**Hand-over after customer visit: cooling-fan motor for a microwave oven**

The customer builds ovens and needs an open shaded-pole motor to drive the cooling fan, about 1,000,000 a year. It is a cheap product, and price will decide the order. The oven's casing guards it from touch, and earths it through the mounting screws.

**Duty**
- 230 V, 50 Hz, varying from 207 to 253 V; at most 25 W input with the fan at 230 V.
- The fan takes 8 N mm at 2,500 rpm. It must run at 2,300 to 2,700 rpm, clockwise seen from the fan end, and start from any position.
- Air at 40 °C; winding no hotter than 130 °C (class B).
- If the fan jams, the motor must make itself safe.
- 2,000 hours without maintenance.

**Fit**
- Four M4 screws pass through the motor into pillars 8 mm across and 15 mm tall, on 48 x 25 mm. The shaft lies midway along the 48, and 11 mm from one of the 48 mm sides.
- An oven wall stands 20 mm from the shaft's axis, beyond that nearer side.
- The fan's hub takes a plain round shaft of 3.95 to 4.00 mm. Its end lies 40 to 42 mm ahead of the mounting face, and at least the last 25 mm is free.
- The fan may float by 0.8 mm at most. Service staff pull it off with up to 50 N.
- At most 90 x 70 mm seen along the shaft, 30 mm behind the mounting face, and 450 g.

**Connection**
- Two tabs for 4.8 x 0.8 mm receptacles to IEC 61210, which push and pull with up to 67 N.
- At least 3 mm between the tabs and earthed steel.
- Plastic that holds live parts must be rated V-0.

The designer's answer:

**What the fan and the oven ask**

The fan needs 0.008 N m x 262 rad/s = 2.1 W at 2,500 rpm. That is little power, so price, speed and room settle the design. The hard loads come from hands: 67 N on a tab and 50 N on the fan.

At 50 Hz a four-pole motor cannot pass 1,500 rpm. Two poles give 3,000 rpm synchronous and leave room for slip, so the motor has two poles.

**One coil beside the rotor**

The wall 20 mm from the shaft leaves no room for a coil on that side. I put a single coil on the other side, on a bar that closes a C-shaped core. A one-piece frame would avoid the joint, but every turn would have to be threaded through its window. With a separate bar, the bobbin is wound in the open and the finished coil is pressed in. The bar is 0.06 mm longer than its seats, and pressure alone holds it.

The room behind the mounting face would allow an 18 mm stack with the 11 mm rear bracket behind it. Core, bar and rotor have about 2,800 mm² of sheet per layer, so 14 mm weighs about 300 g and 18 mm about 390 g. The other pieces weigh nearly 100 g, so 18 mm breaks the 450 g limit. I take 14 mm: 28 sheets of 0.5 mm electrical steel, M400-50A.

**Turns that fit the iron**

The winding has 3,300 turns of 0.125 mm wire. Without the voltage lost in the copper, the bar would see 230 / (4.44 x 50 x 3,300 x 196 mm²) = 1.6 T; I expect about 1.4 T. Seventeen layers of 0.144 mm over the enamel are 2.45 mm high, in a build of 2.5 mm. At 0.13 A and 355 ohms cold, the copper makes 6 W, and about 8 W once it is at 110 °C.

**Making the field turn**

Each pole carries a short and a long ring of 2 mm copper wire on its trailing side. Their currents delay the flux there, so the field sweeps clockwise. Under the leading tips the bore steps from 15.25 to 16 mm radius.

The poles stay joined by steel bridges beside the bore, so one sheet holds both in line. Notches narrow each bridge to 0.76 mm. Saturated at about 2 T, the two pass 2 x 0.76 x 14 mm² x 2 T = 0.04 mWb, about a sixth of the bar's flux. Most of the rest has to cross the rotor.

**A rotor that starts anywhere**

The rotor has 19 round bars of 2.8 mm. Each sheet is turned 0.8 degrees from the last, 21.6 degrees in all or 1.1 bar pitches, so that no position locks it.

The cage is die-cast in aluminium 99.7. A380, the ordinary casting alloy, conducts less than half as well; with it I estimate only about 1,850 rpm, 450 below the least allowed. With 99.7 I reckon on a pull-out torque of 13 N mm near 1,900 rpm. A straight line from there to no torque at 3,000 rpm would put the fan's 8 N mm at 3,000 - 1,100 x 8 / 13 = 2,320 rpm. The true curve bulges above that line, so I expect about 2,500 rpm at 230 V. At 207 V the torque falls to 0.81 of that, and the same line gives 3,000 - 1,100 x 8 / 10.5 = 2,160 rpm, 140 too few. The bulge, and a fan that takes less when slower, must make that up.

Aluminium 99.7 is harder to cast soundly, and its lower resistance may weaken the start. This is the design's main weakness. Before release the speed with the fan at 207 and 253 V and the start at 207 V must be measured. If it is too slow, the winding needs fewer turns, and its heat and input must be worked out again.

**Keeping a 0.30 mm gap without adjustment**

The rotor is 29.9 mm in a 30.5 mm bore. I allow 0.02 mm for the bracket's collars, 0.10 for its bearing seat, 0.10 for rotor run-out, 0.015 for bearing play and 0.02 for lacquer. That makes 0.255 mm, so a 0.25 mm gap could rub.

Two brackets of 1.2 mm galvanised steel carry the bearings. Their 5.46 mm collars enter 5.5 mm holes that are punched in one stroke with the bore, so the gap needs no setting.

A fixed plain bush 5.2 mm long with 0.03 mm of play binds at 0.03 / 5.2, or 0.33 degrees of tilt. I therefore use ball-shaped sintered bronze bearings that swivel in spherical seats. A spring holds each in its seat, and oiled felt refills its pores. A drawn retainer holds spring and felt, and two tabs of the bracket hold the retainer.

Pulling the fan pushes the front bearing into its seat, not against its spring. The contact band runs from 6.1 to 6.8 mm diameter. With the spring's 9 N, that gives 59 / 7.4 mm² = 8 MPa.

**Tabs, and a jammed fan**

The bobbin is glass-filled V-0 PBT, with a ledge outside the core for the two brass terminals. Barbs hold each terminal until its end is peened over. The peened head bears on 2.9 mm² of ledge, which is 23 MPa at 67 N of pull.

The ledge's draft alone would leave the front terminal's shoulder 12 mm x tan 0.6° = 0.13 mm off its seat, and the neck beside it would take a push first. A flat pad under the ledge, shaped by the slide from that end, meets the shoulder.

A 145 °C thermal fuse lies under the first layer, in series with the winding. It opens once and for good. Its mains lead leaves through the flange below the turns, so it crosses none of them.

**Processes for a million a year**

- **Sheets:** progressive dies, with pressed interlocks in place of welds or rivets. The last sheet of each stack is pierced through, so that its back is flat.
- **Cage:** pressure die casting through the skewed stack, with 3 degrees of draft on the end rings.
- **Shaft:** C45, cropped, knurled and hardened; journals and knurl crests are ground in one plunge, so they run true together.
- **Bobbin:** injection moulding, with a slide from each end of the tube.
- **Brackets, retainers, springs and terminals:** stamped from strip.
- **Bearings:** pressed, sintered and sized.
- **Spacers and wicks:** moulded in PA6, and cut from felt.
- **Shading rings:** bent as hairpins, folded shut round the core and welded.
- **Bought:** magnet wire, fuse, shim rings, M4 x 25 screws and lock nuts.

**Order of assembly**

1. Interlock the core, then fit and weld the rings.
2. Press and peen the terminals in the bobbin, lay in the fuse, wind, and solder the ends.
3. Push the bar into the bobbin, and press the coil between the core's legs.
4. Cast the cage through the rotor stack, press in the shaft, lacquer the rim, and add spacers and shims.
5. Load both brackets. Fit the rear one, the rotor and the front one, then two screws and nuts.

**Check against the brief**

| Target | Verdict |
|---|---|
| 2,300 to 2,700 rpm with the fan | To be tested from 207 to 253 V; about 2,500 rpm estimated at 230 V |
| Clockwise | Met |
| Start from any position, down to 207 V | To be tested |
| 25 W input | To be tested; rated 20 W |
| Winding 130 °C at up to 253 V | To be tested |
| Safe when jammed | Fuse fitted; to be tested |
| 2,000 hours | To be tested |
| Pillars and shaft position | Met: 4.5 mm holes on 48 x 25, axis 11 mm from the nearer pair; the bracket stands 11 mm forward of 15, its feet 0.9 mm clear of the pillars |
| Wall at 20 mm | Met: 18 mm, at the shading rings |
| Shaft | Met: 3.97 mm, end at 41 mm, 30 mm free |
| Float 0.8 mm | Met: 0.4 mm, set by choice of shim |
| Fan pull 50 N | Seat 8 MPa; the rotor's press fit is to be tested |
| 90 x 70 mm, 30 mm behind | Met: 80.4 x 60.6, and 25.2 with float |
| 450 g | Met: about 400 g |
| Receptacles, 67 N | 4.8 x 0.8 tabs; pull 23 MPa on the ledge, push to be tested |
| 3 mm to earthed steel | Met: 7.2 mm |
| V-0 | Met by the bobbin's grade |
| Earth through the mounting screws | To be tested: the sheets have an insulating coat, so the screws may need toothed washers |
| Low price | Not costed; to be worked out before any offer |

Three smaller weak spots remain. The 0.30 mm gap is wide for so small a motor and costs torque. The bar has no lock besides its press fit. The bearing seats are shallow. The gap can shrink only if seats and rotor run truer. The bar's grip must be measured hot, and the seats' wear in the life test; if the bar creeps, the legs must be staked over its ends.

design.py (build123d, millimetres) builds the pieces and their assembly, and ends with product, the parts list, where each made piece names the folder of its shop programs. Its other words: bodies: what moves as one, the first standing still; joins: how the copies of a body hold; joints: a tree, each at 0 in the pose drawn; flexible: thin and springy; cables: drawn only; order: each copy with the way it comes from, and how far; show: about six seconds of the product at work; stands: false if it is held, hung or bolted down; mounted: what a wall, door or bench holds; set: formed after fitting; part_of: the larger machine; in_place: wound, tied or threaded where it sits; yearly: how many are made in a year; spec: the ratings, loads, sizes and flows of such a product.

FILE: design.py
"""Open C-frame shaded-pole fan motor: 230 V, 50 Hz, 20 W, about 2500 rpm.

It is built into an oven, whose earthed casing guards it from touch and whose mains fuse and relay feed it.
Pieces are drawn with the shaft along Z, the fan end at +Z and the coil at +X.
"""
from math import cos, pi, radians, sin, sqrt, tan

from build123d import *


# Stacks
SHEET_STEEL = "electrical steel M400-50A"  # bought annealed, with an insulating coat on both faces
SHEET = 0.5
SHEETS = 28  # the dies gauge the strip and add or drop a sheet, so that a stack is within 0.25 of its height
STACK = SHEETS * SHEET
LOCK_W, LOCK_LONG, LOCK_SHORT = 1.1, 4, 3  # interlocks
LOCK_H, LOCK_TIGHT = 0.4, 0.03  # their depth, and their press fit in the sheet behind

# Core
CORE_LEFT, CORE_RIGHT = 17, 42.7  # from the shaft's axis
POLE_HALF = 16.8  # to the coil window, and to the shallow step in the left edge
LIP_W, LIP_Y = 0.4, 19  # the legs flare at the bar's seats
CORE_H = 60.6
WINDOW_H = 34.5
CORNER_R, CORNER_STEP = 6, 0.4
BORE = 30.5
RELIEF_R, RELIEF_FROM, RELIEF_TO = 16, -36, -6  # wider air gap under the leading pole tips
NOTCH_W, NOTCH_AT = 2, (16.4, 4.5)  # saturating bridges
RECESS_X, RECESS_Y, RECESS_R = 15.4, 11.2, 1.4  # room for the rings' outer legs
SLOT_D, SLOT_R, SLIT_W = 2.7, 17, 0.8
SHORT_ANGLE = 40.5
LONG_ANGLE = 70
MOUNT_D, MOUNT_XS, MOUNT_PITCH = 4.5, (-11, 14), 48  # four M4 screws of the fan housing, on 48 x 25
SCREW_PITCH = 48
REGISTER_D = 5.5  # takes the brackets' collars; punched in one stroke with the bore
LOCK_PAIRS = [(-11, 18.5, LOCK_LONG, 0), (7, 24, LOCK_LONG, 90), (32, 24, LOCK_LONG, 90), (40.5, 21.8, LOCK_SHORT, -55)]
CORE_LOCKS = [(x, s * y, size, s * turn) for x, y, size, turn in LOCK_PAIRS for s in (1, -1)] + [(-14.3, 14, LOCK_SHORT, 90)]

# Coil bar
BAR_W, BAR_L, BAR_END_R = 14, 39.6, 14
BAR_X = CORE_RIGHT + LIP_W - BAR_W / 2
BAR_TIGHT = 0.06  # press fit, 0.04 to 0.08 from carbide dies: the bridges give a little and the legs grip with 500 N or more
BAR_LOCKS = [(0, y, LOCK_LONG, 90) for y in (-11, 11)]

# Shading rings
RING_WIRE, RING_BEND = 2, 2  # wire, centre-line radius
RING_BEAD, RING_BEAD_Z = 2.6, -STACK / 2 - 1.4  # the weld that closes each, behind the stack
SHORT_LEG, LONG_LEG = Vector(16.9, 12.7), Vector(17, 14.9)  # outer legs

# Bobbin, about the middle of the bar
DRAFT = 0.6
BOBBIN_L = 34.2
FLANGE_W, FLANGE_T, FLANGE_R, EDGE_R = 34.5, 1.8, 6, 0.5
FLANGE_DEEP = 33
TUBE_WALL, TUBE_R = 1.1, 1.2
TUBE_PLAY, STACK_PLAY = 0.15, 0.4  # a side: across the bar, and on its height
CRUSH_R, CRUSH_AT, CRUSH_TIGHT, CRUSH_LEAD = 0.7, 3.75, 0.05, 3  # eight crush ribs in the tube grip the bar
RIB_X, RIB_Y = (7.3, 9.3), -20.4
LEDGE_X, LEDGE_STEP_X = 21.6, 13.8
LEDGE_TOP, LEDGE_BOTTOM = -16.6, -19.7
LEDGE_DEEP = 29
LEAD_NOTCH_W, LEAD_NOTCH_Z = 2.2, 10
POCKET_X, POCKET_Y, POCKET_W, POCKET_L = 11.4, -18, 4, 12  # cores out the ledge
PAD_W, PAD_H, PAD_DEEP = 6.8, 0.5, 2  # flat seat for the front terminal's shoulder, where the draft lifts the ledge's underside by 0.13

# Thermal fuse, in series with the winding: it lies in a bed on the back of the tube, under the first layer
FUSE_D, FUSE_L, FUSE_Y, FUSE_PLAY = 2.1, 6.5, -5, 0.3
SLEEVE_D = 1  # PTFE, on both of its 0.5 mm leads
CHANNEL_W = 1.4  # the mains lead leaves through a hole below the first layer, so the flange parts it from the turns
GROOVE_Y, GROOVE_Z = -18.5, -11.5  # floor and middle of that lead's groove under the ledge
BED_GROOVE_W, BED_GROOVE_X = 3.4, 4.4  # they core out the bed

# Winding: 3300 turns of 0.125 mm (0.144 enamelled) in 17 layers; 355 ohms cold, 0.13 A and 1.4 T in the bar
WINDING_BUILD = 2.5
WINDING_FALL, WINDING_FALL_L = 0.7, 4  # the layers fall away at the terminal end
WINDING_RIDGES, RIDGE_H = 56, 0.05  # the outer turns are drawn in bundles

# Terminals: quick-connect tab 4.8 x 0.8 to IEC 61210
TAB_W, TAB_T, TAB_L, TAB_CHAMFER = 4.8, 0.8, 6.35, 0.9
TAB_BEVEL, TAB_BEVEL_L = 0.15, 0.9  # lead-in on both faces
TAB_HOLE, TAB_HOLE_AT = 1.4, 3.2
TAB_X, TAB_ZS = 17.3, (12, -2)
SHOULDER_W, SHOULDER_L = 6.2, 2.7
SHANK_W, SHANK_PLAY = 4.8, 0.05  # through the ledge
STAKE_W, STAKE_T, STAKE_H = 5.4, 1.3, 0.3  # the shank's end, peened over the ledge
BARB_BITE, BARB_H, BARB_YS = 0.15, 0.35, (-18.3, -17.4)  # two barbs on each edge bite into the slot's ends
NECK_Y = -18.9  # the tail passes under the slot's end wall
TAIL_L, TAIL_W, TAIL_TIP, TAIL_Y = 9, 1.2, 0.8, -18.6
LEAD_D, WRAP_X, WRAP_TURNS, WRAP_PITCH = 0.25, LEDGE_X + 1.4, 4, 0.6  # the wire's ends are stranded, and wrapped round the tails

# Rotor
ROTOR_D = 29.9  # 0.3 of air gap; the sheets are blanked to size in place of skimming the finished rotor
BARS, BAR_D, BAR_R = 19, 2.8, 12.6
SKEW = 0.8  # degrees by which the die turns the stack at each stroke, 1.1 bar pitches in all
ROTOR_LOCK_R, ROTOR_LOCK_COUNT = 4.5, 3  # interlocks keep the skew; they lie along the turn, 0.06 on from sheet to sheet
END_RING_D, END_RING_DRAFT, END_RING_R = 28.2, 3, 0.8
END_RING_BORE, END_RING_H = 13, 2.5
SHAFT_D, SHAFT_PLAY, SHAFT_CHAMFER = 4, 0.03, 0.5
KNURL_D, KNURL_L = 4.08, STACK - 2 * SHEET  # a straight knurl, drawn at its crests, which are ground true with the journals
SHAFT_REAR, SHAFT_FRONT = 18, 48  # from the middle of the stack
SPACER_D, SPACER_BORE, SPACER_L = 7, 4.2, 3.6
SHIM_D, SHIM_BORE, SHIM_T = 8, 4.06, 0.5  # DIN 988; their thickness is chosen at assembly for 0.4 of end play

# Brackets, from the face of the core
PLATE = 1.2
BRACKET_L, BRIDGE_W, FOOT_W = 57.5, 14.2, 12.2
FOOT_Y, FOOT_CHAMFER, OUTLINE_R = 18.7, (1.5, 2.5), 0.45
EAR_W, EAR_L = 16.2, 10.2
BRIDGE_Z = 9  # underside
LEG_Y, LEG_DRAFT = 17.5, 3  # inside of the legs, at the core
SCOOP, SCOOP_R, SCOOP_BLEND = 1.3, 9, 3  # the legs curve round the screws
KNEE_R, HEEL_R = 1.5, 1  # inside radii at the bridge and at the feet
BEAD_X, BEAD_FROM, BEAD_R, BEAD_DEEP = 4.8, 10.2, 1.1, 0.4
BOSS_H, SHAFT_HOLE, SCREW_HOLE = 0.8, 5.2, 4.3
LANCE_W, LANCE_ROOT_W, LANCE_ROOT, LANCE_END, LANCE_R = 4.2, 3.4, 7.7, 11.5, 1
LANCE_IN = LANCE_ROOT + LANCE_R
LANCE_DROP = LANCE_R + LANCE_END - LANCE_ROOT - pi / 2 * (LANCE_R + PLATE / 2)  # as far as the window's strip reaches round the bend
LANCE_CLEARANCE = 0.05  # a side: a tab takes the die's size and its window the blade's
LUG_W, LUG_H, LUG_L, LUG_Z = 2, 0.5, 0.5, -1.4  # staked from each tab's tip into a window of the retainer
COLLAR_PLAY, COLLAR_H, COLLAR_LEAD = 0.04, 1, 0.2  # extruded collars centre the seat on the bore, with nothing to adjust
COLLAR_D = REGISTER_D - COLLAR_PLAY

# Bearing packs, from the underside of the bridge
BALL_D, BEARING_L = 8, 5.2
BAND_D, BAND_L = 8.1, 2.8  # the land that the sintering punches end on
BALL_Z = -2.1
CUP_D, CUP_T = 18.2, 0.5
CUP_H, CUP_R, CUP_HOLE = 5.6, 1, 9
CUP_FLATS, CUP_FLAT_R = 2 * LANCE_IN - 0.2, 4  # two flats lie between the lanced tabs
CUP_NOTCH_W, CUP_NOTCH_H = 4, 0.7  # round the roots of the lanced tabs
CUP_WINDOW_W, CUP_WINDOW_H = 2.4, 1.2
SPRING_T, SPRING_BORE, SPRING_D = 0.25, 7, 8.6
SPRING_LEG_W, SPRING_LEG_L, SPRING_ROOT, SPRING_BEND = 1.5, 2.95, 4.4, 1
SPRING_ANGLE, SPRING_PRELOAD = 15, 10  # the legs as fitted, and how much further they are bent (0.55 at the tips)
WICK_D, WICK_T = 16, 4

# Screws: pan head M4 x 25 to JIS B 1111, whose head measures 6.5 to 7; lock nuts to ISO 10511
SCREW_D, SCREW_L, SCREW_TIP, HEAD_D, HEAD_H = 4, 25, 0.4, 6.6, 2.6
CROSS_L, CROSS_FLOOR, CROSS_ARM, CROSS_CORE, CROSS_DEEP = 4.8, 1.2, 1, 3.6, 2.2
SCREW_TURNS = (40, 75)
NUT_AF, NUT_HEX, NUT_H, NUT_COLLAR = 7, 3.2, 5, 6.6

BOTH = (1, -1)
UP = (Align.CENTER, Align.CENTER, Align.MIN)


def polar(radius, angle):
    return Vector(radius * cos(radians(angle)), radius * sin(radians(angle)))


def bar_outline(tight=0):
    with BuildSketch() as outline:
        SlotOverall(BAR_L + tight, 2 * BAR_END_R + tight, rotation=90)
        Rectangle(BAR_W, 2 * BAR_L, mode=Mode.INTERSECT)
    return outline.sketch


def core_blank():
    """The C without its holes: stepped corners, coil window, seats for the bar, notches and recesses."""
    reach = CORNER_R + CORNER_STEP
    middle, width = (CORE_RIGHT - CORE_LEFT) / 2, CORE_RIGHT + CORE_LEFT
    with BuildSketch() as blank:
        with Locations((middle, 0)):
            RectangleRounded(width - 2 * CORNER_STEP, CORE_H - 2 * CORNER_STEP, CORNER_R)
            Rectangle(width, CORE_H - 2 * reach)
            Rectangle(width - 2 * reach, CORE_H)
        with Locations((BAR_X, 0)):
            Rectangle(BAR_W, 2 * LIP_Y)
        with PolarLocations(POLE_HALF, 2):
            Rectangle(width, WINDOW_H, align=(Align.MIN, Align.CENTER), mode=Mode.SUBTRACT)
        with Locations((BAR_X, 0)):
            add(bar_outline(), mode=Mode.SUBTRACT)
        with PolarLocations(0, 2):
            with Locations((NOTCH_AT[0] - NOTCH_W / 2, NOTCH_AT[1])):
                SlotOverall(2 * NOTCH_W, NOTCH_W, align=(Align.MIN, Align.CENTER), mode=Mode.SUBTRACT)
            with Locations((RECESS_X, RECESS_Y)):
                RectangleRounded(4 * RECESS_R, WINDOW_H / 2 - RECESS_Y, RECESS_R, align=Align.MIN, mode=Mode.SUBTRACT)
    return blank.sketch


def core_bore():
    """The bore with its two reliefs and the slots of the four shading rings."""
    with BuildSketch() as bore:
        Circle(RELIEF_R)
        with PolarLocations(0, 2):
            Polygon((0, 0), polar(BORE, RELIEF_FROM), polar(BORE, RELIEF_TO), align=None, mode=Mode.INTERSECT)
        Circle(BORE / 2)
        for angle in (SHORT_ANGLE, LONG_ANGLE):
            with PolarLocations(SLOT_R, 2, angle):
                Circle(SLOT_D / 2)
                Rectangle(SLOT_D, SLIT_W, align=(Align.MAX, Align.CENTER))
    return bore.sketch


def core_outline():
    with BuildSketch() as outline:
        add(core_blank())
        add(core_bore(), mode=Mode.SUBTRACT)
        with Locations([(x, s * MOUNT_PITCH / 2) for x in MOUNT_XS for s in BOTH]):
            Circle(MOUNT_D / 2, mode=Mode.SUBTRACT)
        with GridLocations(0, SCREW_PITCH, 1, 2):
            Circle(REGISTER_D / 2, mode=Mode.SUBTRACT)
    return outline.sketch


def interlock(length):
    """A strip, cut along both sides and pushed down into the sheet behind."""
    end, flat = length / 2, length / 2 - LOCK_H
    under = [(-end, 0), (-flat, -LOCK_H), (flat, -LOCK_H), (end, 0)]
    with BuildPart() as lock:
        with BuildSketch(Plane.XZ):
            Polygon(*under, *[(x, z + SHEET) for x, z in reversed(under)], align=None)
        extrude(amount=(LOCK_W + LOCK_TIGHT) / 2, both=True)
    return lock.part


def lamination(outline, locks, last=False):
    """The last sheet of a stack has slots in place of interlocks."""
    with BuildPart() as sheet:
        extrude(outline.face(), SHEET, dir=(0, 0, 1))
        for x, y, length, turn in locks:
            with Locations(Location((x, y), turn)):
                Box(length, LOCK_W, SHEET, align=UP, mode=Mode.SUBTRACT)
                if not last:
                    add(interlock(length))
    return sheet.part


def make_core_lamination():
    return lamination(core_outline(), CORE_LOCKS)


def make_core_end_lamination():
    return lamination(core_outline(), CORE_LOCKS, last=True)


def make_bar_lamination():
    return lamination(bar_outline(BAR_TIGHT), BAR_LOCKS)


def make_bar_end_lamination():
    return lamination(bar_outline(BAR_TIGHT), BAR_LOCKS, last=True)


def ring_seat(angle, outer_leg):
    """A ring's place and the span of its legs; the inner leg lies against the far wall of its slot."""
    slot = polar(SLOT_R, angle)
    way = (outer_leg - slot).normalized()
    inner_leg = slot - way * (SLOT_D - RING_WIRE) / 2
    return Location(Plane((inner_leg + outer_leg) / 2, x_dir=way, z_dir=(0, 0, 1))), (outer_leg - inner_leg).length


SHORT_SEAT, SHORT_SPAN = ring_seat(SHORT_ANGLE, SHORT_LEG)
LONG_SEAT, LONG_SPAN = ring_seat(LONG_ANGLE, LONG_LEG)
RING_H = STACK + RING_WIRE  # between the centre lines: the wire lies on both faces of the stack


def shading_ring(span):
    with BuildPart() as wire:
        with BuildSketch(Plane.XZ, mode=Mode.PRIVATE) as loop:
            RectangleRounded(span, RING_H, RING_BEND)
        with BuildSketch():
            with Locations((span / 2, 0)):
                Circle(RING_WIRE / 2)
        sweep(path=loop.sketch.wire())
        with Locations((0, 0, RING_BEAD_Z)):
            Sphere(RING_BEAD / 2)
    return wire.part


def make_short_shading_ring():
    return shading_ring(SHORT_SPAN)


def make_long_shading_ring():
    return shading_ring(LONG_SPAN)


TUBE_W, TUBE_DEEP = BAR_W + 2 * (TUBE_PLAY + TUBE_WALL), STACK + 2 * (STACK_PLAY + TUBE_WALL)
FLANGE_IN = BOBBIN_L / 2 - FLANGE_T
TUBE_BACK = -TUBE_DEEP / 2 - FUSE_D  # the top of the fuse's bed
FUSE_Z = TUBE_BACK + FUSE_D / 2


def bobbin_bore():
    """The bore has draft; the crests of its crush ribs run parallel, with a lead-in at each end."""
    with BuildPart() as rib:
        with BuildSketch():
            Polygon((0, -BOBBIN_L / 2), (CRUSH_R, CRUSH_LEAD - BOBBIN_L / 2), (CRUSH_R, BOBBIN_L / 2 - CRUSH_LEAD), (0, BOBBIN_L / 2), align=None)
        revolve(axis=Axis.Y)
    rib_x, rib_z = (size / 2 - CRUSH_TIGHT + CRUSH_R for size in (BAR_W, STACK))
    with BuildPart() as bore:
        with BuildSketch(Plane.XZ):
            Rectangle(BAR_W + 2 * TUBE_PLAY, STACK + 2 * STACK_PLAY)
        extrude(amount=BAR_L / 2 + 1, both=True, taper=-DRAFT)
        with Locations([(i * x, 0, k * z) for x, z in ((rib_x, CRUSH_AT), (CRUSH_AT, rib_z)) for i in BOTH for k in BOTH]):
            add(rib.part, mode=Mode.SUBTRACT)
    return bore.part


def ledge_hollows():
    """What is cored from below: the terminals' slots and notches, a pocket, and the hole and groove of the fuse's lead."""
    deep = LEDGE_TOP - LEDGE_BOTTOM
    with BuildPart() as hollows:
        with BuildSketch(*[Plane.XY.offset(z) for z in TAB_ZS]):
            with Locations((TAB_X, LEDGE_TOP)):
                Rectangle(SHANK_W + SHANK_PLAY, 2 * deep, align=(Align.CENTER, Align.MAX))
            with Locations((TAB_X, NECK_Y)):
                Rectangle(LEDGE_X - TAB_X + 1, deep, align=(Align.MIN, Align.MAX))
        extrude(amount=(TAB_T + SHANK_PLAY) / 2, both=True)
        with BuildSketch(Plane.XZ.offset(-POCKET_Y)):
            with Locations((POCKET_X, 0)):
                RectangleRounded(POCKET_W, POCKET_L, 1)
        extrude(amount=deep, taper=-1)
        with BuildSketch(Plane.XZ.offset(-GROOVE_Y)):
            with Locations((RIB_X[0] - 1, GROOVE_Z)):
                Rectangle(LEDGE_X - RIB_X[0] + 2, CHANNEL_W, align=(Align.MIN, Align.CENTER))
        extrude(amount=deep, taper=-1)
        with BuildSketch(Plane.XZ.offset(FLANGE_IN)):
            with Locations((0, FUSE_Z)):
                Circle(CHANNEL_W / 2 - 0.05)
        extrude(amount=2 * deep, taper=-1)
    return hollows.part


def make_bobbin():
    edge, out, lean = FLANGE_W / 2, BOBBIN_L / 2, tan(radians(DRAFT))
    with BuildPart() as bobbin:
        # flanges, stop rib and terminal ledge
        with BuildSketch() as section:
            with Locations((0, FLANGE_IN)):
                Rectangle(FLANGE_W, FLANGE_T, align=(Align.CENTER, Align.MIN))
            Polygon((-edge, -FLANGE_IN), (-edge, -out), (RIB_X[0], -out), (RIB_X[0], RIB_Y), (RIB_X[1], RIB_Y),
                    (RIB_X[1], LEDGE_BOTTOM), (LEDGE_X, LEDGE_BOTTOM), (LEDGE_X, LEDGE_TOP),
                    (LEDGE_STEP_X, LEDGE_TOP), (LEDGE_STEP_X, -FLANGE_IN), align=None)
            fillet(section.vertices().filter_by(lambda v: abs(v.X) >= edge or v.Y == RIB_Y), EDGE_R)
        extrude(amount=FLANGE_DEEP / 2, both=True, taper=DRAFT)
        with BuildSketch(Plane.XZ):
            RectangleRounded(FLANGE_W + 0.2, FLANGE_DEEP, FLANGE_R)
        upper = extrude(amount=-BOBBIN_L, mode=Mode.PRIVATE)
        with BuildSketch(Plane.XZ):
            RectangleRounded(FLANGE_W + 0.2, FLANGE_DEEP, FLANGE_R)
            with Locations((RIB_X[1], 0)):
                Rectangle(LEDGE_X, FLANGE_DEEP, align=(Align.MIN, Align.CENTER), mode=Mode.SUBTRACT)
                Rectangle(LEDGE_X, LEDGE_DEEP, align=(Align.MIN, Align.CENTER))
            with Locations((RIB_X[1] + LEAD_NOTCH_W / 2, LEAD_NOTCH_Z + 5)):  # notch for the winding's end
                Trapezoid(LEAD_NOTCH_W + 0.2, 10, 89, rotation=180, mode=Mode.SUBTRACT)
        lower = extrude(amount=BOBBIN_L, mode=Mode.PRIVATE)
        add(upper + lower, mode=Mode.INTERSECT)
        with Locations((TAB_X, LEDGE_BOTTOM, TAB_ZS[0])):
            Box(PAD_W, PAD_H, PAD_DEEP, align=(Align.CENTER, Align.MIN, Align.CENTER))
        # tube
        with BuildSketch(Plane.XZ) as tube:
            side = [(TUBE_W / 2 - lean * abs(z), z) for z in (TUBE_BACK, 0, TUBE_DEEP / 2)]
            Polygon(*side, *[(-x, z) for x, z in reversed(side)], align=None)
            fillet(tube.vertices().filter_by(lambda v: abs(v.Y) > 1), TUBE_R)
        extrude(amount=out - FLANGE_T / 2, both=True)
        # the fuse's pocket, the channel for its leads, and coring grooves
        with BuildSketch(Plane.XY.offset(-TUBE_DEEP / 2)):
            with Locations((0, FUSE_Y)):
                Rectangle(FUSE_D + FUSE_PLAY, FUSE_L + FUSE_PLAY)
            with Locations((0, -FLANGE_IN)):
                Rectangle(CHANNEL_W, 2 * FLANGE_IN - TUBE_WALL, align=(Align.CENTER, Align.MIN))
            with GridLocations(2 * BED_GROOVE_X, 0, 2, 1):
                Rectangle(BED_GROOVE_W, 2 * (FLANGE_IN - TUBE_WALL))
        extrude(amount=-FLANGE_DEEP / 2, taper=-DRAFT, mode=Mode.SUBTRACT)
        add(bobbin_bore(), mode=Mode.SUBTRACT)
        add(ledge_hollows(), mode=Mode.SUBTRACT)
    return bobbin.part


def make_winding():
    pitch = 2 * FLANGE_IN / WINDING_RIDGES

    def crest(y):
        return TUBE_W / 2 + WINDING_BUILD - WINDING_FALL * max(0, 1 - (FLANGE_IN + y) / WINDING_FALL_L) ** 2

    with BuildPart() as winding:
        with BuildSketch(Plane.XZ, mode=Mode.PRIVATE) as turn:
            with Locations((0, -FUSE_D / 2)):
                RectangleRounded(TUBE_W, TUBE_DEEP + FUSE_D, TUBE_R)
        with BuildSketch():
            ys = [-FLANGE_IN + k * pitch / 2 for k in range(2 * WINDING_RIDGES + 1)]
            Polygon((TUBE_W / 2, FLANGE_IN), (TUBE_W / 2, -FLANGE_IN),
                    *[(crest(y) + RIDGE_H * (k % 2), y) for k, y in enumerate(ys)], align=None)
        sweep(path=turn.sketch.wire())
    return winding.part


def make_thermal_fuse():
    with BuildPart() as fuse:
        Cylinder(FUSE_D / 2, FUSE_L)
    return fuse.part


TAB_ROOT = LEDGE_BOTTOM - SHOULDER_L
TAB_TIP = TAB_ROOT - TAB_L

def terminal_outline():
    """Tab, shoulder, solder tail and barbed shank, at their heights on the bobbin."""
    tab = [(TAB_W / 2 - TAB_CHAMFER, TAB_TIP), (TAB_W / 2, TAB_TIP + TAB_CHAMFER), (TAB_W / 2, TAB_ROOT),
           (SHOULDER_W / 2, TAB_ROOT), (SHOULDER_W / 2, LEDGE_BOTTOM)]
    root = LEDGE_X - TAB_X + 0.2  # the tail rises just beyond the ledge
    tail = [(root + TAIL_W / 2, LEDGE_BOTTOM), (root + TAIL_W, TAIL_Y - TAIL_W / 2), (TAIL_L, TAIL_Y - TAIL_TIP / 2),
            (TAIL_L, TAIL_Y + TAIL_TIP / 2), (root, TAIL_Y + TAIL_W / 2), (root, NECK_Y), (SHANK_W / 2, NECK_Y)]
    tip = (SHANK_W + SHANK_PLAY) / 2 + BARB_BITE
    end = tip - BARB_H
    proud = STAKE_W * STAKE_T * STAKE_H / (2 * end * TAB_T)  # the metal of the peened head
    barbs = [(SHANK_W / 2, BARB_YS[0]), *[(x, y) for y in BARB_YS for x in (end, tip)][1:], (end, LEDGE_TOP), (end, LEDGE_TOP + proud)]
    left = [*tab, (SHANK_W / 2, LEDGE_BOTTOM), *barbs]
    with BuildSketch() as outline:
        Polygon(*tab, *tail, *barbs, *[(-x, y) for x, y in reversed(left)], align=None)
        with Locations((0, TAB_TIP + TAB_HOLE_AT)):
            Circle(TAB_HOLE / 2, mode=Mode.SUBTRACT)
    return outline.sketch

def terminal_blank():
    """The terminal as it is pressed into the ledge, where its barbs hold it until it is staked."""
    with BuildPart() as terminal:
        extrude(terminal_outline().face(), TAB_T, dir=(0, 0, 1))
        with BuildSketch(Plane.YZ):
            for face, way in ((0, 1), (TAB_T, -1)):
                Polygon((TAB_TIP, face), (TAB_TIP + TAB_BEVEL_L, face), (TAB_TIP, face + way * TAB_BEVEL), align=None)
        extrude(amount=TAB_W, both=True, mode=Mode.SUBTRACT)
    return terminal.part


def make_terminal():
    """The shoulder takes the push of a receptacle, and the peened head its pull."""
    with BuildPart() as terminal:
        add(terminal_blank())
        split(bisect_by=Plane.XZ.offset(-LEDGE_TOP), keep=Keep.TOP)
        with Locations((0, LEDGE_TOP + STAKE_H / 2, TAB_T / 2)):
            Box(STAKE_W, STAKE_H, STAKE_T)
    return terminal.part


ROTOR_LOCKS = [(at.position.X, at.position.Y, LOCK_SHORT, at.orientation.Z + 90) for at in PolarLocations(ROTOR_LOCK_R, ROTOR_LOCK_COUNT)]


def rotor_outline():
    with BuildSketch() as outline:
        Circle(ROTOR_D / 2)
        Circle(SHAFT_D / 2, mode=Mode.SUBTRACT)
        with PolarLocations(BAR_R, BARS):
            Circle(BAR_D / 2, mode=Mode.SUBTRACT)
    return outline.sketch


def make_rotor_lamination():
    return lamination(rotor_outline(), ROTOR_LOCKS)


def make_rotor_end_lamination():
    return lamination(rotor_outline(), ROTOR_LOCKS, last=True)


LAYERS = [Pos(0, 0, k * SHEET - STACK / 2) for k in range(SHEETS)]  # from the rear
SKEWED = [layer * Rot(0, 0, k * SKEW) for k, layer in enumerate(LAYERS)]


def make_cage():
    """Two end rings and the bars that fill the skewed slots."""
    with BuildPart() as bar:
        with Locations([layer * Pos(BAR_R, 0) for layer in SKEWED]):
            Cylinder(BAR_D / 2, SHEET, align=UP)
    lean = END_RING_H * tan(radians(END_RING_DRAFT))
    face, top = STACK / 2, STACK / 2 + END_RING_H
    with BuildPart() as cage:
        with BuildSketch(Plane.XZ) as section:
            Polygon((END_RING_BORE / 2, face), (END_RING_D / 2, face), (END_RING_D / 2 - lean, top), (END_RING_BORE / 2 + lean, top), align=None)
            fillet(section.vertices().group_by(Axis.Y)[-1], END_RING_R)
            mirror(about=Plane.XZ)
        revolve(axis=Axis.Z)
        with PolarLocations(0, BARS):
            add(bar.part)
    return cage.part


def make_shaft():
    """The fan is pushed on the plain long end."""
    with BuildPart() as shaft:
        with Locations((0, 0, -SHAFT_REAR)):
            Cylinder((SHAFT_D - SHAFT_PLAY) / 2, SHAFT_REAR + SHAFT_FRONT, align=UP)
        chamfer(shaft.edges().filter_by(GeomType.CIRCLE), SHAFT_CHAMFER)
        Cylinder(KNURL_D / 2, KNURL_L)
    return shaft.part


def ring(outside, inside, height):
    with BuildPart() as part:
        with BuildSketch():
            Circle(outside / 2)
            Circle(inside / 2, mode=Mode.SUBTRACT)
        extrude(amount=height)
    return part.part


def make_spacer():
    return ring(SPACER_D, SPACER_BORE, SPACER_L)


def make_thrust_washer():
    return ring(SHIM_D, SHIM_BORE, SHIM_T)


def make_wick():
    """Oiled felt that refills the bearing's pores."""
    return ring(WICK_D, BALL_D, WICK_T)


def bracket_side(skin):
    """All that lies behind the bracket's inner face (skin 0) or its outer face (skin PLATE)."""
    leg = LEG_Y + skin * tan(radians(45 - LEG_DRAFT / 2))
    with BuildPart() as side:
        with BuildSketch(Plane.XY.offset(skin)) as plan:
            Rectangle(2 * EAR_W, 2 * leg)
            with GridLocations(0, 2 * (LEG_Y - SCOOP + SCOOP_R), 1, 2):
                Circle(SCOOP_R - (leg - LEG_Y), mode=Mode.SUBTRACT)
            fillet(plan.vertices().filter_by(lambda v: abs(v.X) < EAR_W / 2), SCOOP_BLEND + leg - LEG_Y)
        extrude(amount=BRIDGE_Z, taper=LEG_DRAFT)
        with Locations((0, 0, skin)):
            Box(3 * EAR_W, BRACKET_L + 10, 6 + skin, align=(Align.CENTER, Align.CENTER, Align.MAX))
        Box(EAR_W + 6, 2 * BRACKET_L, 4 * BRIDGE_Z, mode=Mode.INTERSECT)
        for z, radius in ((BRIDGE_Z + skin, KNEE_R + skin), (skin, HEEL_R + PLATE - skin)):
            edges = side.edges().filter_by_position(Axis.Z, z - 0.01, z + 0.01)
            fillet(edges.filter_by(lambda e: abs(e.center().X) < EAR_W / 2 + 2 and abs(e.center().Y) < SCREW_PITCH / 2), radius)
        # stiffening beads
        for s in BOTH:
            with Locations([Location((x * BEAD_X, s * BEAD_FROM, BRIDGE_Z + PLATE + BEAD_R - BEAD_DEEP), (-90 * s, 0, 0)) for x in BOTH]):
                Sphere(BEAD_R + PLATE - skin, mode=Mode.SUBTRACT)
                Cylinder(BEAD_R + PLATE - skin, LEG_Y, align=UP, mode=Mode.SUBTRACT)
        # spherical seat of the bearing
        with Locations((0, 0, BRIDGE_Z + BALL_Z)):
            Sphere(BALL_D / 2 + skin)
        split(bisect_by=Plane.XY.offset(BRIDGE_Z + BOSS_H + skin), keep=Keep.BOTTOM)
    return side.part


def bracket_outline():
    end, foot, cut = BRACKET_L / 2, FOOT_W / 2, FOOT_CHAMFER
    quarter = [(EAR_W / 2, EAR_L / 2), (BRIDGE_W / 2, EAR_L / 2), (BRIDGE_W / 2, LEG_Y), (foot, FOOT_Y), (foot, end - cut[1]), (foot - cut[0], end)]
    half = quarter + [(-x, y) for x, y in reversed(quarter)]
    with BuildSketch() as outline:
        Polygon(*half, *[(-x, -y) for x, y in half], align=None)
        fillet(outline.vertices(), OUTLINE_R)
    return outline.sketch


def lance_window(wider=0):
    """The window that a tab leaves, down to the tab's tip."""
    root, end = LANCE_ROOT_W / 2 + wider, LANCE_W / 2 + wider
    with BuildPart() as window:
        with BuildSketch(Plane.XY.offset(BRIDGE_Z - LANCE_DROP)):
            Polygon((root, LANCE_ROOT), (end, LANCE_END), (-end, LANCE_END), (-root, LANCE_ROOT), align=None)
        extrude(amount=LANCE_DROP + PLATE)
    return window.part


def lanced_tab():
    with BuildPart() as tab:
        with BuildSketch(Plane.YZ) as section:
            top, tip = BRIDGE_Z + PLATE, BRIDGE_Z - LANCE_DROP
            Polygon((0, BRIDGE_Z), (LANCE_IN, BRIDGE_Z), (LANCE_IN, tip), (LANCE_IN + PLATE, tip), (LANCE_IN + PLATE, top), (0, top), align=None)
            fillet(section.vertices().sort_by_distance((LANCE_IN + PLATE, top))[0], LANCE_R + PLATE)
            fillet(section.vertices().sort_by_distance((LANCE_IN, BRIDGE_Z))[0], LANCE_R)
        extrude(amount=LANCE_W, both=True)
        add(lance_window(LANCE_CLEARANCE), mode=Mode.INTERSECT)
    return tab.part


def bracket_blank():
    """The bracket as it leaves the die, before its tabs are staked."""
    with BuildPart() as bracket:
        add(bracket_side(PLATE))
        add(bracket_side(0), mode=Mode.SUBTRACT)
        extrude(bracket_outline().face(), 2 * BRIDGE_Z, both=True, mode=Mode.INTERSECT)
        with PolarLocations(0, 2):
            add(lance_window(), mode=Mode.SUBTRACT)
            add(lanced_tab())
        with GridLocations(0, SCREW_PITCH, 1, 2):
            Cylinder(COLLAR_D / 2, 2 * COLLAR_H)
        chamfer(bracket.edges().group_by(Axis.Z)[0], COLLAR_LEAD)
        with GridLocations(0, SCREW_PITCH, 1, 2):
            Hole(SCREW_HOLE / 2)
        Hole(SHAFT_HOLE / 2)
    return bracket.part


def make_bracket():
    with BuildPart() as bracket:
        add(bracket_blank())
        with PolarLocations(0, 2):
            with Locations((0, LANCE_IN, BRIDGE_Z + LUG_Z)):
                Box(LUG_W, LUG_L, LUG_H, align=(Align.CENTER, Align.MAX, Align.MAX))
            with Locations((0, LANCE_IN, BRIDGE_Z - LANCE_DROP)):  # the chisel's mark
                Box(LUG_W, PLATE, LUG_L * LUG_H / PLATE, align=(Align.CENTER, Align.MIN, Align.MIN), mode=Mode.SUBTRACT)
    return bracket.part


def make_bearing():
    with BuildPart() as bearing:
        Sphere(BALL_D / 2)
        Cylinder(BALL_D, BEARING_L, mode=Mode.INTERSECT)
        Cylinder(BAND_D / 2, BAND_L)
        Hole(SHAFT_D / 2)
    return bearing.part


def retainer_side(skin):
    """All that lies within the cup's inner face (skin 0) or its outer face (skin CUP_T)."""
    with BuildPart() as side:
        with BuildSketch() as plan:
            Circle(CUP_D / 2 - CUP_T + skin)
            Rectangle(2 * CUP_D, CUP_FLATS - 2 * (CUP_T - skin), mode=Mode.INTERSECT)
            fillet(plan.vertices().filter_by(lambda v: abs(v.Y) > 1), CUP_FLAT_R + skin)
        extrude(amount=CUP_T - skin - CUP_H)
        fillet(side.edges().group_by(Axis.Z)[0], CUP_R + skin)
    return side.part


def make_retainer():
    with BuildPart() as cup:
        add(retainer_side(CUP_T))
        add(retainer_side(0), mode=Mode.SUBTRACT)
        Hole(CUP_HOLE / 2)
        Box(CUP_NOTCH_W, 2 * CUP_D, 2 * CUP_NOTCH_H, mode=Mode.SUBTRACT)
        with Locations((0, 0, LUG_Z - CUP_WINDOW_H / 2)):
            Box(CUP_WINDOW_W, 2 * CUP_D, CUP_WINDOW_H, mode=Mode.SUBTRACT)
    return cup.part


SPRING_Z = BALL_Z - sqrt(BALL_D**2 - SPRING_BORE**2) / 2 - SPRING_T  # underside of the ring


def make_bearing_spring():
    """A ring that seats on the ball, and four legs that stand on the retainer's floor.

    Most of its give is the narrow ring rolling by 6 degrees: 8.6 N at 850 MPa. The ring is drawn flat
    """
    with BuildPart() as leg:
        with BuildSketch(Plane.XZ):
            with BuildLine():
                flat = Line((SPRING_BORE / 2, SPRING_T / 2), (SPRING_ROOT, SPRING_T / 2))
                knee = JernArc(flat @ 1, flat % 1, SPRING_BEND + SPRING_T / 2, -SPRING_ANGLE)
                PolarLine(knee @ 1, SPRING_LEG_L, -SPRING_ANGLE)
            trace(line_width=SPRING_T)
        extrude(amount=SPRING_LEG_W / 2, both=True)
    with BuildPart() as spring:
        Cylinder(SPRING_D / 2, SPRING_T, align=UP)
        with PolarLocations(0, 4, 45):
            add(leg.part)
        Hole(SPRING_BORE / 2)
    return spring.part


def make_screw():
    with BuildPart() as screw:
        with BuildSketch(Plane.XZ):
            with BuildLine():
                Polyline((0, HEAD_H), (0, -SCREW_L), (SCREW_D / 2 - SCREW_TIP, -SCREW_L), (SCREW_D / 2, SCREW_TIP - SCREW_L),
                         (SCREW_D / 2, 0), (HEAD_D / 2, 0), (HEAD_D / 2, HEAD_H / 2))
                TangentArc((0, HEAD_H), (HEAD_D / 2, HEAD_H / 2), tangent=(1, 0))
            make_face()
        revolve(axis=Axis.Z)
        with BuildSketch(Plane.XZ, Plane.YZ):
            with Locations((0, HEAD_H)):
                Polygon((-CROSS_L / 2, 0), (-CROSS_FLOOR / 2, -CROSS_DEEP), (CROSS_FLOOR / 2, -CROSS_DEEP), (CROSS_L / 2, 0), align=None)
        extrude(amount=CROSS_ARM / 2, both=True, mode=Mode.SUBTRACT)
        with BuildSketch(Plane.XY.offset(HEAD_H)):
            RegularPolygon(CROSS_CORE / 2, 4)
        extrude(amount=-CROSS_DEEP, taper=20, mode=Mode.SUBTRACT)
    return screw.part


def make_nut():
    with BuildPart() as nut:
        with BuildSketch():
            RegularPolygon(NUT_AF / 2, 6, major_radius=False)
        extrude(amount=NUT_HEX)
        Cylinder(NUT_COLLAR / 2, NUT_H, align=UP)
        Hole(SCREW_D / 2)
    return nut.part


MOTOR = Pos(0, 0, CORE_H / 2) * Rot(90, 0, 0)
COIL = MOTOR * Pos(BAR_X, 0)
FACES = [MOTOR * Rot(0, turn, 0) * Pos(0, 0, STACK / 2) for turn in (0, 180)]  # front, rear
PACKS = [face * Pos(0, 0, BRIDGE_Z) for face in FACES]
POLES = [MOTOR * Rot(0, 0, turn) for turn in (0, 180)]

if __name__ == "__main__":
    core_lamination, bar_lamination, rotor_lamination = make_core_lamination(), make_bar_lamination(), make_rotor_lamination()
    short_ring, long_ring, terminal = make_short_shading_ring(), make_long_shading_ring(), make_terminal()
    bracket, bearing, wick, spring, retainer = make_bracket(), make_bearing(), make_wick(), make_bearing_spring(), make_retainer()
    spacer, washer, screw, nut = make_spacer(), make_thrust_washer(), make_screw(), make_nut()
    assembly = Compound(children=[
        MOTOR * LAYERS[0] * make_core_end_lamination(),  # Core end lamination-1
        *[MOTOR * layer * core_lamination for layer in LAYERS[1:]],  # Core lamination
        COIL * LAYERS[0] * make_bar_end_lamination(),  # Bar end lamination-1
        *[COIL * layer * bar_lamination for layer in LAYERS[1:]],  # Bar lamination
        *[pole * SHORT_SEAT * short_ring for pole in POLES],  # Short shading ring
        *[pole * LONG_SEAT * long_ring for pole in POLES],  # Long shading ring
        COIL * make_bobbin(),  # Bobbin-1
        COIL * Pos(0, FUSE_Y, FUSE_Z) * Rot(90, 0, 0) * make_thermal_fuse(),  # Thermal fuse-1
        COIL * make_winding(),  # Winding-1
        *[COIL * Pos(TAB_X, 0, z - TAB_T / 2) * terminal for z in TAB_ZS],  # Terminal
        MOTOR * SKEWED[0] * make_rotor_end_lamination(),  # Rotor end lamination-1
        *[MOTOR * layer * rotor_lamination for layer in SKEWED[1:]],  # Rotor lamination
        MOTOR * make_cage(),  # Cage-1
        MOTOR * make_shaft(),  # Shaft-1
        *[face * spacer for face in FACES],  # Spacer
        *[face * Pos(0, 0, SPACER_L) * washer for face in FACES],  # Thrust washer
        *[face * bracket for face in FACES],  # Bracket
        *[pack * Pos(0, 0, BALL_Z) * bearing for pack in PACKS],  # Bearing
        *[pack * Pos(0, 0, -WICK_T) * wick for pack in PACKS],  # Wick
        *[pack * Pos(0, 0, SPRING_Z) * spring for pack in PACKS],  # Bearing spring
        *[pack * retainer for pack in PACKS],  # Retainer
        *[FACES[0] * Location((0, s * SCREW_PITCH / 2, PLATE), turn) * screw for s, turn in zip(BOTH, SCREW_TURNS)],  # Screw
        *[FACES[1] * Pos(0, s * SCREW_PITCH / 2, PLATE) * nut for s in BOTH],  # Nut
    ])


def copies(name, count):
    return [f"{name}-{k + 1}" for k in range(count)]


def spot(place, *point):
    return tuple((place * Pos(*point)).position)


def wire(d, finish, points):
    return {"d": d, "finish": finish, "through": [["stator", spot(COIL, *point)] for point in points]}


def wrap(z):
    """The lead's last turns round the tail, which are dip-soldered; wire and solder are drawn as one"""
    return [(WRAP_X + k * WRAP_PITCH / 4, TAIL_Y + (TAIL_W / 2 + LEAD_D - k / 100) * sin(radians(90 * k)),
             z - (TAB_T / 2 + LEAD_D) * cos(radians(90 * k))) for k in range(4 * WRAP_TURNS + 1)]


OUTSIDE, IN_GROOVE, UNDER = -BOBBIN_L / 2 - SLEEVE_D / 2 - 0.1, GROOVE_Y - SLEEVE_D / 2 - 0.1, LEDGE_BOTTOM - LEAD_D
BESIDE = LEDGE_X + SLEEVE_D / 2 + 0.1
CIRCUIT = [
    # fuse to the second tab, sleeved: through the flange, along the groove and round the ledge's end
    wire(SLEEVE_D, "white plastic", [(0, FUSE_Y - FUSE_L / 2, FUSE_Z), (0, -FLANGE_IN, FUSE_Z), (0, -BOBBIN_L / 2, FUSE_Z), (1, OUTSIDE, FUSE_Z - 0.5),
                                     (RIB_X[0] - 2, IN_GROOVE, GROOVE_Z), (RIB_X[1], IN_GROOVE, GROOVE_Z), (LEDGE_X - 2, IN_GROOVE, GROOVE_Z),
                                     (LEDGE_X, IN_GROOVE, GROOVE_Z), (BESIDE, IN_GROOVE, GROOVE_Z + 1), (BESIDE, IN_GROOVE, GROOVE_Z + 3),
                                     (WRAP_X, TAIL_Y, TAB_ZS[1] - TAB_T / 2)]),
    # fuse to the start of the winding; the sleeve also covers the soldered splice
    wire(SLEEVE_D, "white plastic", [(0, FUSE_Y + FUSE_L / 2, FUSE_Z), (0, FLANGE_IN - 5, FUSE_Z), (0, FLANGE_IN - 3, TUBE_BACK)]),
    # end of the winding, down its notch and under the ledge to the first tab
    wire(LEAD_D, "copper", [(RIB_X[1] - 0.3, 0.5 - FLANGE_IN, TUBE_DEEP / 2 + 0.8), (RIB_X[1] + 0.4, -FLANGE_IN - 0.5, LEAD_NOTCH_Z + 0.4),
                            (RIB_X[1] + LEAD_NOTCH_W - 0.3, UNDER + 0.1, LEAD_NOTCH_Z + 0.4), (LEDGE_STEP_X, UNDER, TAB_ZS[0] - 1.5),
                            (LEDGE_X, UNDER, TAB_ZS[0] - 1.2), (WRAP_X, TAIL_Y, TAB_ZS[0] - TAB_T / 2)]),
    *[wire(2 * LEAD_D, "tin", wrap(z)) for z in TAB_ZS],
]

CORE = ["Core end lamination-1", *copies("Core lamination", SHEETS - 1)]
BAR = ["Bar end lamination-1", *copies("Bar lamination", SHEETS - 1)]
ROTOR = ["Rotor end lamination-1", *copies("Rotor lamination", SHEETS - 1)]
RINGS = copies("Short shading ring", 2) + copies("Long shading ring", 2)
FRONT, REAR = [0, -1, 0], [0, 1, 0]

product = {
    "name": "Shaded-pole fan motor",
    "yearly": 1000000,
    "part_of": "microwave oven",
    "stands": False,
    "mounted": CORE,  # four screws clamp the whole stack to the fan housing

    "pieces": {
        "Core lamination": {"folder": "core_lamination", "material": SHEET_STEEL, "finish": "dark grey steel"},
        "Core end lamination": {"folder": "core_end_lamination", "material": SHEET_STEEL, "finish": "dark grey steel"},
        "Bar lamination": {"folder": "bar_lamination", "material": SHEET_STEEL, "finish": "dark grey steel"},
        "Bar end lamination": {"folder": "bar_end_lamination", "material": SHEET_STEEL, "finish": "dark grey steel"},
        "Short shading ring": {"folder": "short_shading_ring", "material": "copper", "finish": "copper", "set": True},
        "Long shading ring": {"folder": "long_shading_ring", "material": "copper", "finish": "copper", "set": True},
        "Bobbin": {"folder": "bobbin", "material": "PBT-GF30 V0", "finish": "white plastic"},
        "Winding": {"bought": "enamelled copper magnet wire 0.125 mm, class B, 3300 turns, 230 V 20 W", "material": "copper", "finish": "copper", "grams": 29},  # only the wire is bought: it is wound here, and drawn as one solid
        "Thermal fuse": {"bought": "thermal fuse 145 C, 1 A 250 V, axial 2.1 x 6.5, with PTFE-sleeved leads", "material": "ceramic", "finish": "white ceramic", "grams": 0.1},  # shut in its pocket by the winding
        "Terminal": {"folder": "terminal", "material": "brass C260", "finish": "tin", "set": True},
        "Rotor lamination": {"folder": "rotor_lamination", "material": SHEET_STEEL, "finish": "#7a3f78 paint"},  # only the outside of the finished rotor is lacquered, not each sheet
        "Rotor end lamination": {"folder": "rotor_end_lamination", "material": SHEET_STEEL, "finish": "#7a3f78 paint"},
        "Cage": {"folder": "cage", "material": "aluminium 99.7", "finish": "aluminium"},
        "Shaft": {"folder": "shaft", "material": "steel C45", "finish": "steel"},
        "Spacer": {"folder": "spacer", "material": "PA6", "finish": "white plastic"},
        "Thrust washer": {"bought": "shim ring 4 x 8 x 0.5, steel, DIN 988", "material": "steel strip, cold rolled", "finish": "steel", "grams": 0.148},
        "Bracket": {"folder": "bracket", "material": "galvanised steel DX51D", "finish": "zinc steel", "set": True},
        "Bearing": {"folder": "bearing", "material": "sintered bronze", "finish": "bronze"},
        "Wick": {"folder": "wick", "material": "felt", "finish": "grey felt"},
        "Bearing spring": {"folder": "bearing_spring", "material": "stainless spring steel 301", "finish": "stainless steel", "flexible": True},
        "Retainer": {"folder": "retainer", "material": "steel DC01", "finish": "zinc steel"},
        "Screw": {"bought": "cross-recess pan head screw M4 x 25, JIS B 1111", "material": "steel", "finish": "zinc steel", "grams": 2.8,
                  "threads": [{"male": True, "d": SCREW_D, "pitch": 0.7, "from": [0, 0, 0], "to": [0, 0, -SCREW_L]}]},
        "Nut": {"bought": "ISO10511 M4", "finish": "zinc steel"},
    },
    "bodies": {"stator": [], "rotor": ["Shaft-1", "Cage-1", *ROTOR, *copies("Spacer", 2), *copies("Thrust washer", 2)]},  # spacers and washers are loose on the shaft and dragged round
    "joins": [
        *[[a, b, "press"] for stack in (CORE, BAR, ROTOR) for a, b in zip(stack, stack[1:])],  # interlocks
        *[[a, b, "press"] for a, b in zip(BAR, CORE)],
        *[[name, CORE[0], "stake"] for name in RINGS],  # each ring is folded shut round the whole stack and welded to itself
        ["Winding-1", "Bobbin-1", "linked"],
        *[["Bobbin-1", BAR[int((STACK / 2 + s * CRUSH_AT) / SHEET)], "press"] for s in BOTH],  # the crush ribs grip the stack on all four sides
        *[[name, "Bobbin-1", how] for name in copies("Terminal", 2) for how in ("press", "stake")],  # barbs, and the peened end
        *[["Cage-1", name, "overmould"] for name in ROTOR],
        *[["Shaft-1", name, "press"] for name in ROTOR[1:-1]],
        *[[f"Retainer-{k}", f"Bracket-{k}", "stake"] for k in (1, 2)],
    ],
    "joints": [{"name": "spin", "type": "hinge", "on": "stator", "moves": "rotor", "at": spot(MOTOR, 0, 0, 0), "axis": REAR}],  # clockwise from the fan end; it also floats by its end play
    "cables": CIRCUIT,

    "order": [
        *[{"put": [name], "from": FRONT, "travel": 5} for name in CORE],
        *[{"put": [name], "from": FRONT, "travel": 25} for name in RINGS],
        {"group": "coil", "steps": [
            {"put": ["Bobbin-1"]},
            {"put": copies("Terminal", 2), "from": [0, 0, -1], "travel": 10},
            {"put": ["Thermal fuse-1"], "from": REAR, "travel": 10},
            {"put": ["Winding-1"], "in_place": "wound"},
            {"group": "bar", "steps": [{"put": [name], "from": FRONT, "travel": 5} for name in BAR]},
            {"put": ["@bar"], "from": [0, 0, 1], "travel": 45}]},
        {"put": ["@coil"], "from": FRONT, "travel": 35},
        {"group": "rotor", "steps": [
            *[{"put": [name], "from": FRONT, "travel": 5} for name in ROTOR],
            {"put": ["Cage-1"], "from": FRONT, "travel": 20},  # it is not slid on but die-cast through the stack
            {"put": ["Shaft-1"], "from": FRONT, "travel": 30},
            *[{"put": [f"{name}-{k}"], "from": way, "travel": 45} for k, way in ((1, FRONT), (2, REAR)) for name in ("Spacer", "Thrust washer")]]},
        *[{"group": f"end {k}", "steps": [{"put": [f"{name}-{k}"], "from": way, "travel": 15} for name in ("Retainer", "Bearing spring", "Bearing", "Wick", "Bracket")]}
          for k, way in ((1, FRONT), (2, REAR))],
        {"put": ["@end 2"], "from": REAR, "travel": 20},
        {"put": ["@rotor"], "from": FRONT, "travel": 30},
        {"put": ["@end 1"], "from": FRONT, "travel": 50},
        {"put": copies("Screw", 2), "from": FRONT, "travel": 25},
        {"put": copies("Nut", 2), "from": REAR, "travel": 10},
    ],
    "spec": {"volts": 230, "watts": 20, "grams": 400, "size": [81, 66, 61],
             "hot": {"Winding-1": 110},  # class B, in the air of its own fan; the lesser heat of rings and cage is left out
             "mates": [[CORE[-1], "holes 48"]],
             "loads": [{"on": "Terminal-1", "newtons": 67, "way": [0, 0, 1], "at": spot(COIL, TAB_X, TAB_TIP, TAB_ZS[0])},  # a 4.8 receptacle is pushed on
                       {"on": "Terminal-2", "newtons": 67, "way": [0, 0, -1], "at": spot(COIL, TAB_X, TAB_TIP, TAB_ZS[1])},  # and pulled off
                       {"on": "Shaft-1", "newtons": 50, "way": FRONT},  # the fan is pulled off
                       {"joint": "spin", "newton_metres": 0.013}]},  # pull-out torque, near 1900 rpm; it gives the fan 0.008 at 2500
    "show": [{"move": {"spin": 360}, "seconds": 2}, {"move": {"spin": 2520}, "seconds": 4, "steady": True}],
}
